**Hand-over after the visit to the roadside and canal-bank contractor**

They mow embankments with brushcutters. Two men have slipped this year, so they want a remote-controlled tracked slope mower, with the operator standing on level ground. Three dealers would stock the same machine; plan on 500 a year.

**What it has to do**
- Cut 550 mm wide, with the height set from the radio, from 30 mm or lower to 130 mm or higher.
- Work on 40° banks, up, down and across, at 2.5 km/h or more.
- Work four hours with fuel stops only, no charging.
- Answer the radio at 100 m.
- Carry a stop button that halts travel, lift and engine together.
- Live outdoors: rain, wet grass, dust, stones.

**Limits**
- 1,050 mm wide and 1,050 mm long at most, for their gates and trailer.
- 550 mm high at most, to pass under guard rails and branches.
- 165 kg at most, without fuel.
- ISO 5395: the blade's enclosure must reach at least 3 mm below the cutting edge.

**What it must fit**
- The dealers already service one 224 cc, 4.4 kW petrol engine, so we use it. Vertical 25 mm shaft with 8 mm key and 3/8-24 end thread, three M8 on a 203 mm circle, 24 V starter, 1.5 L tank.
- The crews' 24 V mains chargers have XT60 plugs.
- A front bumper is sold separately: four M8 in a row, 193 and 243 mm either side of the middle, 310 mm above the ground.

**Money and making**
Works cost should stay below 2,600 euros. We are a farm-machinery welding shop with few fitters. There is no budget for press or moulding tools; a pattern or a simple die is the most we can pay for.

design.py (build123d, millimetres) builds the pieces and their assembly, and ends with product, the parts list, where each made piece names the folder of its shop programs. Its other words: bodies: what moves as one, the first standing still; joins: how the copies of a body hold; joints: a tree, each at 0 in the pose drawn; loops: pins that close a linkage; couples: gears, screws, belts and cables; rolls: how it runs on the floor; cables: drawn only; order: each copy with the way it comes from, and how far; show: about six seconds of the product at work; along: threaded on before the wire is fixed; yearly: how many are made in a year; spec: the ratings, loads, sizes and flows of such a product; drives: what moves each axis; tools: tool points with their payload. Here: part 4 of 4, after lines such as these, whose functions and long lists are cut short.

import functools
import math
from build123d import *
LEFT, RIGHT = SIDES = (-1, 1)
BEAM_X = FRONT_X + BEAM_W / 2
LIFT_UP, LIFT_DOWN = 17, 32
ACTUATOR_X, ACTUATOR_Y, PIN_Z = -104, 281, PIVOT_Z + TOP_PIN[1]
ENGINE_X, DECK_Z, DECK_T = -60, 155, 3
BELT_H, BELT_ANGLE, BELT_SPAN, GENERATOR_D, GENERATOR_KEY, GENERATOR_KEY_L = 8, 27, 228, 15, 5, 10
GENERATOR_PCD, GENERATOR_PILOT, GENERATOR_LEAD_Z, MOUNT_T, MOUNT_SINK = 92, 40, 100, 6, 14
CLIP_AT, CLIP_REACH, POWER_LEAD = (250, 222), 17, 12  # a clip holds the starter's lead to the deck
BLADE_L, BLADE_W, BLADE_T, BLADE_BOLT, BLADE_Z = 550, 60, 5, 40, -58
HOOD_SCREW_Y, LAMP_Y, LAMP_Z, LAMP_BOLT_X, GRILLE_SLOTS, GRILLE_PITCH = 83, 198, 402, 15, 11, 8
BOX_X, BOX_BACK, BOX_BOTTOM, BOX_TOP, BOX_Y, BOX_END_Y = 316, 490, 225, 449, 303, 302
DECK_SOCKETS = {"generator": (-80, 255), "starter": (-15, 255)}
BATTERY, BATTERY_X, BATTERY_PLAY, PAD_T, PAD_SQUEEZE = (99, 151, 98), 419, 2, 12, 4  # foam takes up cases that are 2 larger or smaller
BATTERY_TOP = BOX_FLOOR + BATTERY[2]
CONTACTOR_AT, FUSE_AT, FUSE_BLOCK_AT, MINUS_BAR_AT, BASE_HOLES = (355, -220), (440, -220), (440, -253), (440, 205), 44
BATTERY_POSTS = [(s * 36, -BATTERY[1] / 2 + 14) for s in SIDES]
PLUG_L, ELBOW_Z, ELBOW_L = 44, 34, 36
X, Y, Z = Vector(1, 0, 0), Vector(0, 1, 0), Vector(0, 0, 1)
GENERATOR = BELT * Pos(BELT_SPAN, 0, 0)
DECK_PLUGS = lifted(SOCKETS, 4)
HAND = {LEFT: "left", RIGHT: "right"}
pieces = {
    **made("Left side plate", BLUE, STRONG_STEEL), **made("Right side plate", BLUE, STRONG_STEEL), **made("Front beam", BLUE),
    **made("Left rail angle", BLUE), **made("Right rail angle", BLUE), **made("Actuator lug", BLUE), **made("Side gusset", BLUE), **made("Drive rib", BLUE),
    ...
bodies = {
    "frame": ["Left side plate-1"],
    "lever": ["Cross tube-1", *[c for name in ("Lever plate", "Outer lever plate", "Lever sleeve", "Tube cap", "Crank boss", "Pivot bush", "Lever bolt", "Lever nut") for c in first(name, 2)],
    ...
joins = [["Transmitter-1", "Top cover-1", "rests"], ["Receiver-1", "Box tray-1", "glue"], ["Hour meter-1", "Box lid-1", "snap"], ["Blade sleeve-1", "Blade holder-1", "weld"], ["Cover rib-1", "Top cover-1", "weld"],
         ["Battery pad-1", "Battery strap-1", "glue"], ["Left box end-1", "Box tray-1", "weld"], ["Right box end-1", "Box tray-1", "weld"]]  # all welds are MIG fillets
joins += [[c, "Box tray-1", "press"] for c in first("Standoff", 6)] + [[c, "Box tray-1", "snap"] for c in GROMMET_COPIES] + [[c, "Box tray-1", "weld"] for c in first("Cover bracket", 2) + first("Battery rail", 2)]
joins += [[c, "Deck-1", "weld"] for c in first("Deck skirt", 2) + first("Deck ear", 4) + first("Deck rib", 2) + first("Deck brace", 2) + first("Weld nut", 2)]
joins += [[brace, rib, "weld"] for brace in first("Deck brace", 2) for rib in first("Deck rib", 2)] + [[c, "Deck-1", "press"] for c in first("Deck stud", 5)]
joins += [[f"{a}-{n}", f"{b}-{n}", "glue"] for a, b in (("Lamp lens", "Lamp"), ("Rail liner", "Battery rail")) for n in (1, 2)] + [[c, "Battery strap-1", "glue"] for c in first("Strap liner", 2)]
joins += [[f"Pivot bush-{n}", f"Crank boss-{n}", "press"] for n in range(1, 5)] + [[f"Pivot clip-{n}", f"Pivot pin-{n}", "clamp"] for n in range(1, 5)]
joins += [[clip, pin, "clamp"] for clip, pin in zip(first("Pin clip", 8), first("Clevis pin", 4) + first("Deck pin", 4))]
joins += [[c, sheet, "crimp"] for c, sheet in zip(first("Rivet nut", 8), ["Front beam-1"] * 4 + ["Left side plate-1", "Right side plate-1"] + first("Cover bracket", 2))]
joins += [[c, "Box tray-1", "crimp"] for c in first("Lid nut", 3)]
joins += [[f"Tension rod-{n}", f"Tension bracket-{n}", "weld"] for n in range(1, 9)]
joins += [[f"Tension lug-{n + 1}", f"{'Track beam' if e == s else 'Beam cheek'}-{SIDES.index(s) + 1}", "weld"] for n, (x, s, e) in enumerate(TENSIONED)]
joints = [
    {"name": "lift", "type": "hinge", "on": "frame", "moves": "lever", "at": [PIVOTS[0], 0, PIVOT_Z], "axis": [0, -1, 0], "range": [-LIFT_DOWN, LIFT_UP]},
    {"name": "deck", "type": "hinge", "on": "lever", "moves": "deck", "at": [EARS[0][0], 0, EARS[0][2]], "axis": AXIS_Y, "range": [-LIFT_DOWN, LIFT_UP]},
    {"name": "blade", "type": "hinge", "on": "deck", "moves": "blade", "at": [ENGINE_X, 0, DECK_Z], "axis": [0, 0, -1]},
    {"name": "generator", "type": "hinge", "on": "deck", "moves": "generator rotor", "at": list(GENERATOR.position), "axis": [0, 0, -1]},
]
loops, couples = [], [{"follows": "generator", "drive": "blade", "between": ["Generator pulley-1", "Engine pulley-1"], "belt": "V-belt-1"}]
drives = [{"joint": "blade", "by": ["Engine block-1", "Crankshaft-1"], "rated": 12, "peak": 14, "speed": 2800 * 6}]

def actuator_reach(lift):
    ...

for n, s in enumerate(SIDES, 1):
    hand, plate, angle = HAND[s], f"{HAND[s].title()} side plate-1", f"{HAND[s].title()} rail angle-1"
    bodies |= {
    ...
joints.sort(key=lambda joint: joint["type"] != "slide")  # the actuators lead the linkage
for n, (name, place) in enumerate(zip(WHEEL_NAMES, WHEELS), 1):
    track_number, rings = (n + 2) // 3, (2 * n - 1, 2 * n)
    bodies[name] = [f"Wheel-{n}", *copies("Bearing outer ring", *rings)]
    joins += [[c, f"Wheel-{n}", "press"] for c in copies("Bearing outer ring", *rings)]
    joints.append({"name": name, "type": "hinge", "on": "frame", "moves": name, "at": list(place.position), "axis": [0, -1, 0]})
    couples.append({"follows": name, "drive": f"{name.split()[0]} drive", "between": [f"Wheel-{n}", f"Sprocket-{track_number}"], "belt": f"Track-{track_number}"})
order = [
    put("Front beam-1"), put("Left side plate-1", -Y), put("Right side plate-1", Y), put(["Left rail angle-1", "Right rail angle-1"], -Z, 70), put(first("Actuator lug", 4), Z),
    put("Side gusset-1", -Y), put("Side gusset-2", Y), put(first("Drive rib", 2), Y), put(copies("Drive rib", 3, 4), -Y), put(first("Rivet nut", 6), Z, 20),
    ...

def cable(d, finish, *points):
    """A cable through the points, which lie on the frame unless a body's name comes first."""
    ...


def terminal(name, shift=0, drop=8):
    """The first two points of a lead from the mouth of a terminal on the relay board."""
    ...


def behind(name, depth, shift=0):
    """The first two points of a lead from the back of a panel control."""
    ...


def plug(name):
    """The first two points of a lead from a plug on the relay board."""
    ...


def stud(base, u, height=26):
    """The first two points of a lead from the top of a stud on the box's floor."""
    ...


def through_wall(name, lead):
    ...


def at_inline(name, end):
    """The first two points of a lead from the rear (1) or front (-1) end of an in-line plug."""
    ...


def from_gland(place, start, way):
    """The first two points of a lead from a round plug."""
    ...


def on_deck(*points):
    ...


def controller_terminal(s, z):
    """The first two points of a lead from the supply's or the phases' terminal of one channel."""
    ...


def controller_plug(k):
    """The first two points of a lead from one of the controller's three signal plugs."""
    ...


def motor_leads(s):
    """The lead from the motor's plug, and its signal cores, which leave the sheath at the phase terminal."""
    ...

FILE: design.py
def actuator_leads(s):
    case, y, boot_x = f"{HAND[s]} actuator case", s * ACTUATOR_Y, ACTUATOR_X - 22
    inside = [(338, -192, 318), (352, -222, 320), (362, -248, 346), (382, -264, 380), (377, -276, 407), (352, -281, 413)] if s == LEFT else [
        (338, -168, 318), (353, -130, 306), (361, -60, 294), (362, 70, 296), (360, 150, 340), (360, 225, 424), (360, 268, 432), (344, 281, 418)]
    return [cable(5, DARK, *terminal("lift", s * 2.5), *inside, *through_wall(HAND[s], "actuator"), (240, s * 292, 406), (150, s * 290, 406), *at_inline(HAND[s], 1)[::-1]),
            cable(5, DARK, *at_inline(HAND[s], -1), (10, s * 266, 413), (-25, s * 260, 413), (-66, s * 268, 424), (-88, y, 454), (-104, y, 468), (case, boot_x + 6, y, 465), (case, boot_x, y, 452), (case, boot_x, y, PIN_Z + 65))]


# Supply rails
#   24 V, 100 A: two 12 Ah batteries in series, through the slow main fuse, on 16 mm2 leads; every return ends on the minus bar.
#   27.3 V, 54 A: the generator, through its deck plug (three 6 mm2 phases) and the regulator. It holds this float voltage down to 80 % of the engine's speed, and the batteries take what they accept at it.
#   24 V drive, 2 x 26 A (53 A peak each, for seconds; 75 % from battery to sprocket): main fuse, contactor, motor controller. Each motor lead carries three 4 mm2 phases, the Hall sensors and the brake.
#   24 V lift, 2 x 3 A (21 A at the start): 20 A in the fuse block, 15 A on the relay board, two 30 A relays that reverse both actuators.
#   24 V starter, 40 A: main fuse to the solenoid on the engine and back from the crankcase, through the other deck plug (two 6 mm2 cores).
#   24 V control, 4 A: the same feed, 5 A on the relay board, key switch, stop button. The stop button drops every relay: the lift stops, the contactor opens, the brakes close and the ignition is grounded.
#   24 V charging, 3 A: from a mains charger through the socket and 10 A in the fuse block.
#   5 V, 0.5 A: converter on the relay board, for its microcontroller and the receiver, whose pulses go to the controller and the board.
# The board's small relays switch the lamps (1 A), the starter solenoid, the ignition and the contactor's coil. The fan and the lid's controls plug into it, the latter with loops that let the lid lie beside the box.
# Leads to the deck hang in loops behind the engine, long enough for the lowest cut. Ring lugs, and the ties that hold the looms to the frame and the deck, are left out
RED, DARK, WHITE = "red rubber", "black rubber", "white plastic"
POST_Z, POST_Y = BATTERY_TOP + 4, BATTERY[1] - 14
LINK_X, POST_X = (BATTERY_X + u for u, _ in BATTERY_POSTS)
SOCKET_BACK, (GENERATOR_Y, SOCKET_Z), (STARTER_Y, _) = BOX_X + 14, *DECK_SOCKETS.values()
GENERATOR_PLUG, STARTER_PLUG = (from_gland(p, (ELBOW_L, 0, ELBOW_Z), X) for p in DECK_PLUGS)
GENERATOR_GLAND = from_gland(GENERATOR * Rot(0, 0, -BELT_ANGLE), (0, -72, MOUNT_T + GENERATOR_LEAD_Z), -Y)
IN_CLIP = [(ENGINE_X + CLIP_AT[0] + x, CLIP_AT[1] - CLIP_REACH, DECK_Z + POWER_LEAD / 2 + 2.5) for x in (9, -9)]
cables = [
    cable(7, RED, (LINK_X, -POST_Y + 4, POST_Z), (LINK_X, POST_Y - 4, POST_Z)),
    cable(7, RED, (POST_X, -POST_Y - 4, POST_Z), (POST_X, -170, POST_Z), (454, -206, 310), *stud(FUSE_AT, 12, 30)[::-1]),
    cable(7, RED, *stud(FUSE_AT, -12, 30), (428, -220, 296), (419, -220, 320), (397, -220, 329), (375, -220, 320), *stud(CONTACTOR_AT, 12, 62)[::-1]),
    cable(7, RED, (343, -216, 285), (343, -208, 285), (352, -184, 296), (360, -150, 328), (366, -112, 380), (377, -82, 399), (368, -55, 400), *controller_terminal(LEFT, 400)[::-1]),
    cable(7, DARK, (POST_X, POST_Y + 4, POST_Z), (POST_X + 1, 164, POST_Z), (461, 194, 312), *stud(MINUS_BAR_AT, 24)[::-1]),
    cable(7, DARK, *stud(MINUS_BAR_AT, 8), (444, 198, 305), (426, 164, 352), (400, 122, 390), (374, 94, 399), *controller_terminal(RIGHT, 400)[::-1]),
    *[lead for s in SIDES for leads in (motor_leads, actuator_leads) for lead in leads(s)],
    cable(8, WHITE, *terminal("lamps"), (333, -156, 313), (334, -190, 304), (338, -232, 310), (356, -258, 336), (390, -252, 368), (402, -256, 402), (382, -265, 424), (346, -270, 419), *through_wall("left", "lamps"),
          (268, -279, 408), (215, -292, 390), (150, -286, 398), (75, -258, 402), (5, -234, 404), (-64, -230, 388), (-140, -230, 372), (-220, -222, 378), (-280, -210, 367), *at_inline("lamps", 1)[::-1]),
    cable(8, WHITE, *at_inline("lamps", -1), (-375, -200, 369), (BEAM_X + 6, -LAMP_Y, 371)),
    cable(5, DARK, (BEAM_X, -LAMP_Y + 8, 371), (BEAM_X + 1, -LAMP_Y + 20, 370), (-378, -150, 360), (-362, -115, 349), (-361, -60, 345), (-361, 60, 345), (-362, 115, 349), (-378, 150, 360),
          (BEAM_X + 1, LAMP_Y - 20, 370), (BEAM_X, LAMP_Y - 8, 371)),
    cable(9, WHITE, *terminal("engine"), (334, -108, 308), (340, -76, 290), (346, -20, 286), (352, 70, 288), (358, 135, 308), (384, 196, 352), (404, 234, 396), (388, 260, 420), (352, 269, 419),
          *through_wall("right", "engine"), (245, 258, 413), (160, 238, 406), *at_inline("engine", 1)[::-1]),
    cable(9, WHITE, *at_inline("engine", -1), (20, 232, 400), (-50, 228, 396), (-125, 224, 381), (-185, 220, 342), (-206, 212, 285), *on_deck((-185, 190, 235), (-140, 160, 225), (-114, 134, 233), (-112, 124, 235))),
    cable(POWER_LEAD, DARK, *GENERATOR_PLUG, (270, -154, 257), (246, -182, 261), (208, -189, 265), (168, -168, 267), (147, -115, 266), *on_deck((143, -40, 262), *GENERATOR_GLAND[::-1])),
    cable(POWER_LEAD, RED, *STARTER_PLUG, (280, 70, 274), (283, 108, 318), (285, 160, 330),
          *on_deck((283, 204, 292), (276, 219, 232), (258, 216, 192), (228, 208, 168), *IN_CLIP, (140, 200, 172), (70, 192, 198), (0, 180, 210), (-64, 158, 238), (-92, 116, 250))),
    *[cable(4, DARK, (SOCKET_BACK, GENERATOR_Y + 5 * k, SOCKET_Z), (SOCKET_BACK + 4, GENERATOR_Y + 5 * k, SOCKET_Z), (347, -72 + 5 * k, 266 - 2 * k), (342, -46, 276 - 4 * k), (332, 20, 280 - 5 * k),
            (327, 110, 296 - 5 * k), (327, 128, 296 - 5 * k)) for k in (-1, 0, 1)],
    cable(5, RED, (SOCKET_BACK, STARTER_Y - 4, SOCKET_Z - 3), (SOCKET_BACK + 8, STARTER_Y - 4, SOCKET_Z - 3), (353, -26, 251), (359, -46, 250), (359, -130, 250), (372, -168, 254), (408, -188, 256), (425, -206, 255), (427, -216, 254)),
    cable(5, DARK, (SOCKET_BACK, STARTER_Y + 4, SOCKET_Z - 3), (SOCKET_BACK + 8, STARTER_Y + 4, SOCKET_Z - 3), (353, -4, 251), (359, 16, 250), (359, 130, 250), (372, 168, 254), (410, 182, 256), (429, 194, 253), (432, 202, 251)),
    cable(7, RED, (332, 128, 270), (333, 118, 270), (346, 80, 268), (360, 10, 268), (360, -135, 270), (378, -174, 274), (412, -194, 268), (426, -215, 256)),
    cable(7, DARK, (338, 192, 260), (340, 199, 260), (362, 216, 256), (395, 211, 252), (413, 205, 251)),
    cable(4, RED, (424, -220, 254), (410, -221, 255), (398, -228, 258), (395, -241, 258), (402, -251, 254), (413, -253, 251)),
    cable(4, RED, *stud(FUSE_BLOCK_AT, 24), (463, -255, 300), (450, -259, 342), (424, -268, 380), (400, -271, 394), (381, -277, 397), (376, -288, 397)),
    cable(4, DARK, (368, -288, 395), (373, -277, 393), (394, -270, 386), (432, -256, 360), (460, -200, 346), (472, -100, 338), (474, 100, 338), (474, 190, 326), (472, 222, 276), (466, 210, 252)),
    cable(4, RED, *stud(FUSE_BLOCK_AT, 14), (448, -251, 296), (420, -246, 314), (380, -238, 312), (348, -229, 316), (335, -226, 324), *terminal("supply", -2.5)[::-1]),
    cable(4, DARK, *terminal("supply", 2.5), (340, -213, 320), (361, -199, 324), (384, -150, 340), (392, 60, 338), (398, 150, 336), (410, 190, 305), *stud(MINUS_BAR_AT, -24)[::-1]),
    cable(4, DARK, *terminal("contactor"), (326, -96, 316), (324, -122, 288), (336, -170, 266), (350, -192, 260), (352, -202, 260)),
    cable(3, RED, *plug("stop"), (358, -218, 378), (380, -190, 356), (404, -140, 344), (408, 100, 342), (412, 225, 342), (436, 262, 342), (460, 236, 342), (446, 204, 342), (424, 190, 344), *behind("key", 36, -4)[::-1]),
    cable(3, RED, *behind("key", 36, 4), (414, 188, 354), (412, 160, 350), (413, 60, 348), (412, 16, 349), *behind("stop", 42, 4)[::-1]),
    cable(3, RED, *behind("stop", 42, -4), (412, 2, 348), (424, 40, 342), (442, 76, 342), (456, 46, 342), (446, -30, 342), (416, -140, 344), (384, -196, 352), (357, -224, 380), *plug("stop")[::-1]),
    cable(3, DARK, *plug("radio"), (356, -88, 428), (362, 0, 436), (354, 100, 428), (330, 134, 405), (325, 148, 402)),
    cable(3, DARK, (325, 148, 394), (326, 136, 391), (330, 112, 360), (326, 102, 318), (324, 72, 304), (326, 40, 301), (330, 25, 305), *controller_plug(0)[::-1]),
    cable(2, DARK, (325, 192, 400), (326, 204, 401), (336, 222, 414), (358, 216, 436), (378, 150, 438), (384, 40, 436), (386, -22, 430), (394, -40, 420), (398, -18, 414), (398, 26, 414), *behind("antenna", 7)[::-1]),
    cable(3, DARK, *behind("lamps", 26), (383, -104, 397), (384, -126, 398), (402, -156, 408), (416, -215, 410), (410, -244, 420), (394, -232, 434), (392, -160, 438), (386, -118, 434), (370, -118, 428), (362, -150, 426), *plug("lamp switch")[::-1]),
    cable(3, DARK, *behind("meter", 22), (424, 98, 366), (424, 140, 384), (412, 164, 408), (400, 136, 420), (402, 70, 404), (400, 0, 392), (392, -50, 412), (364, -72, 416), (352, -77, 404), *plug("meter")[::-1]),
    cable(3, DARK, (339, -275, 345), (340, -267, 348), (343, -256, 368), (352, -246, 386), (354, -239, 404), *plug("fan")[::-1]),
]

product = {
    "name": "Remote-controlled tracked slope mower",
    "yearly": 500,
    "pieces": pieces,
    "bodies": bodies,
    "joins": joins,
    "joints": joints,
    "loops": loops,
    "couples": couples,
    "drives": drives,
    "rolls": {"along": [-1, 0, 0], "wheels": [["left roller", "Wheel-2"], ["right roller", "Wheel-5"]], "driven_by": "left roller"},
    "tools": [{"on": "Deck-1", "at": [ENGINE_X, 0, DECK_Z + BLADE_Z], "payload_kg": 0}],
    "cables": cables,
    "order": order,
    "show": [
        {"move": {"blade": 720}, "seconds": 1},
        {"move": {"left actuator": actuator_reach(LIFT_UP), "blade": 1800}, "seconds": 1.2, "steady": True},
        {"move": {"left actuator": actuator_reach(-15), "blade": 3240}, "seconds": 1.6, "steady": True},
        {"move": {"left drive": 360, "right drive": 360, "blade": 5400}, "seconds": 2.4, "steady": True},
    ],
    "spec": {"size": [910, 910, None], "grams": 147500, "volts": 24},
}
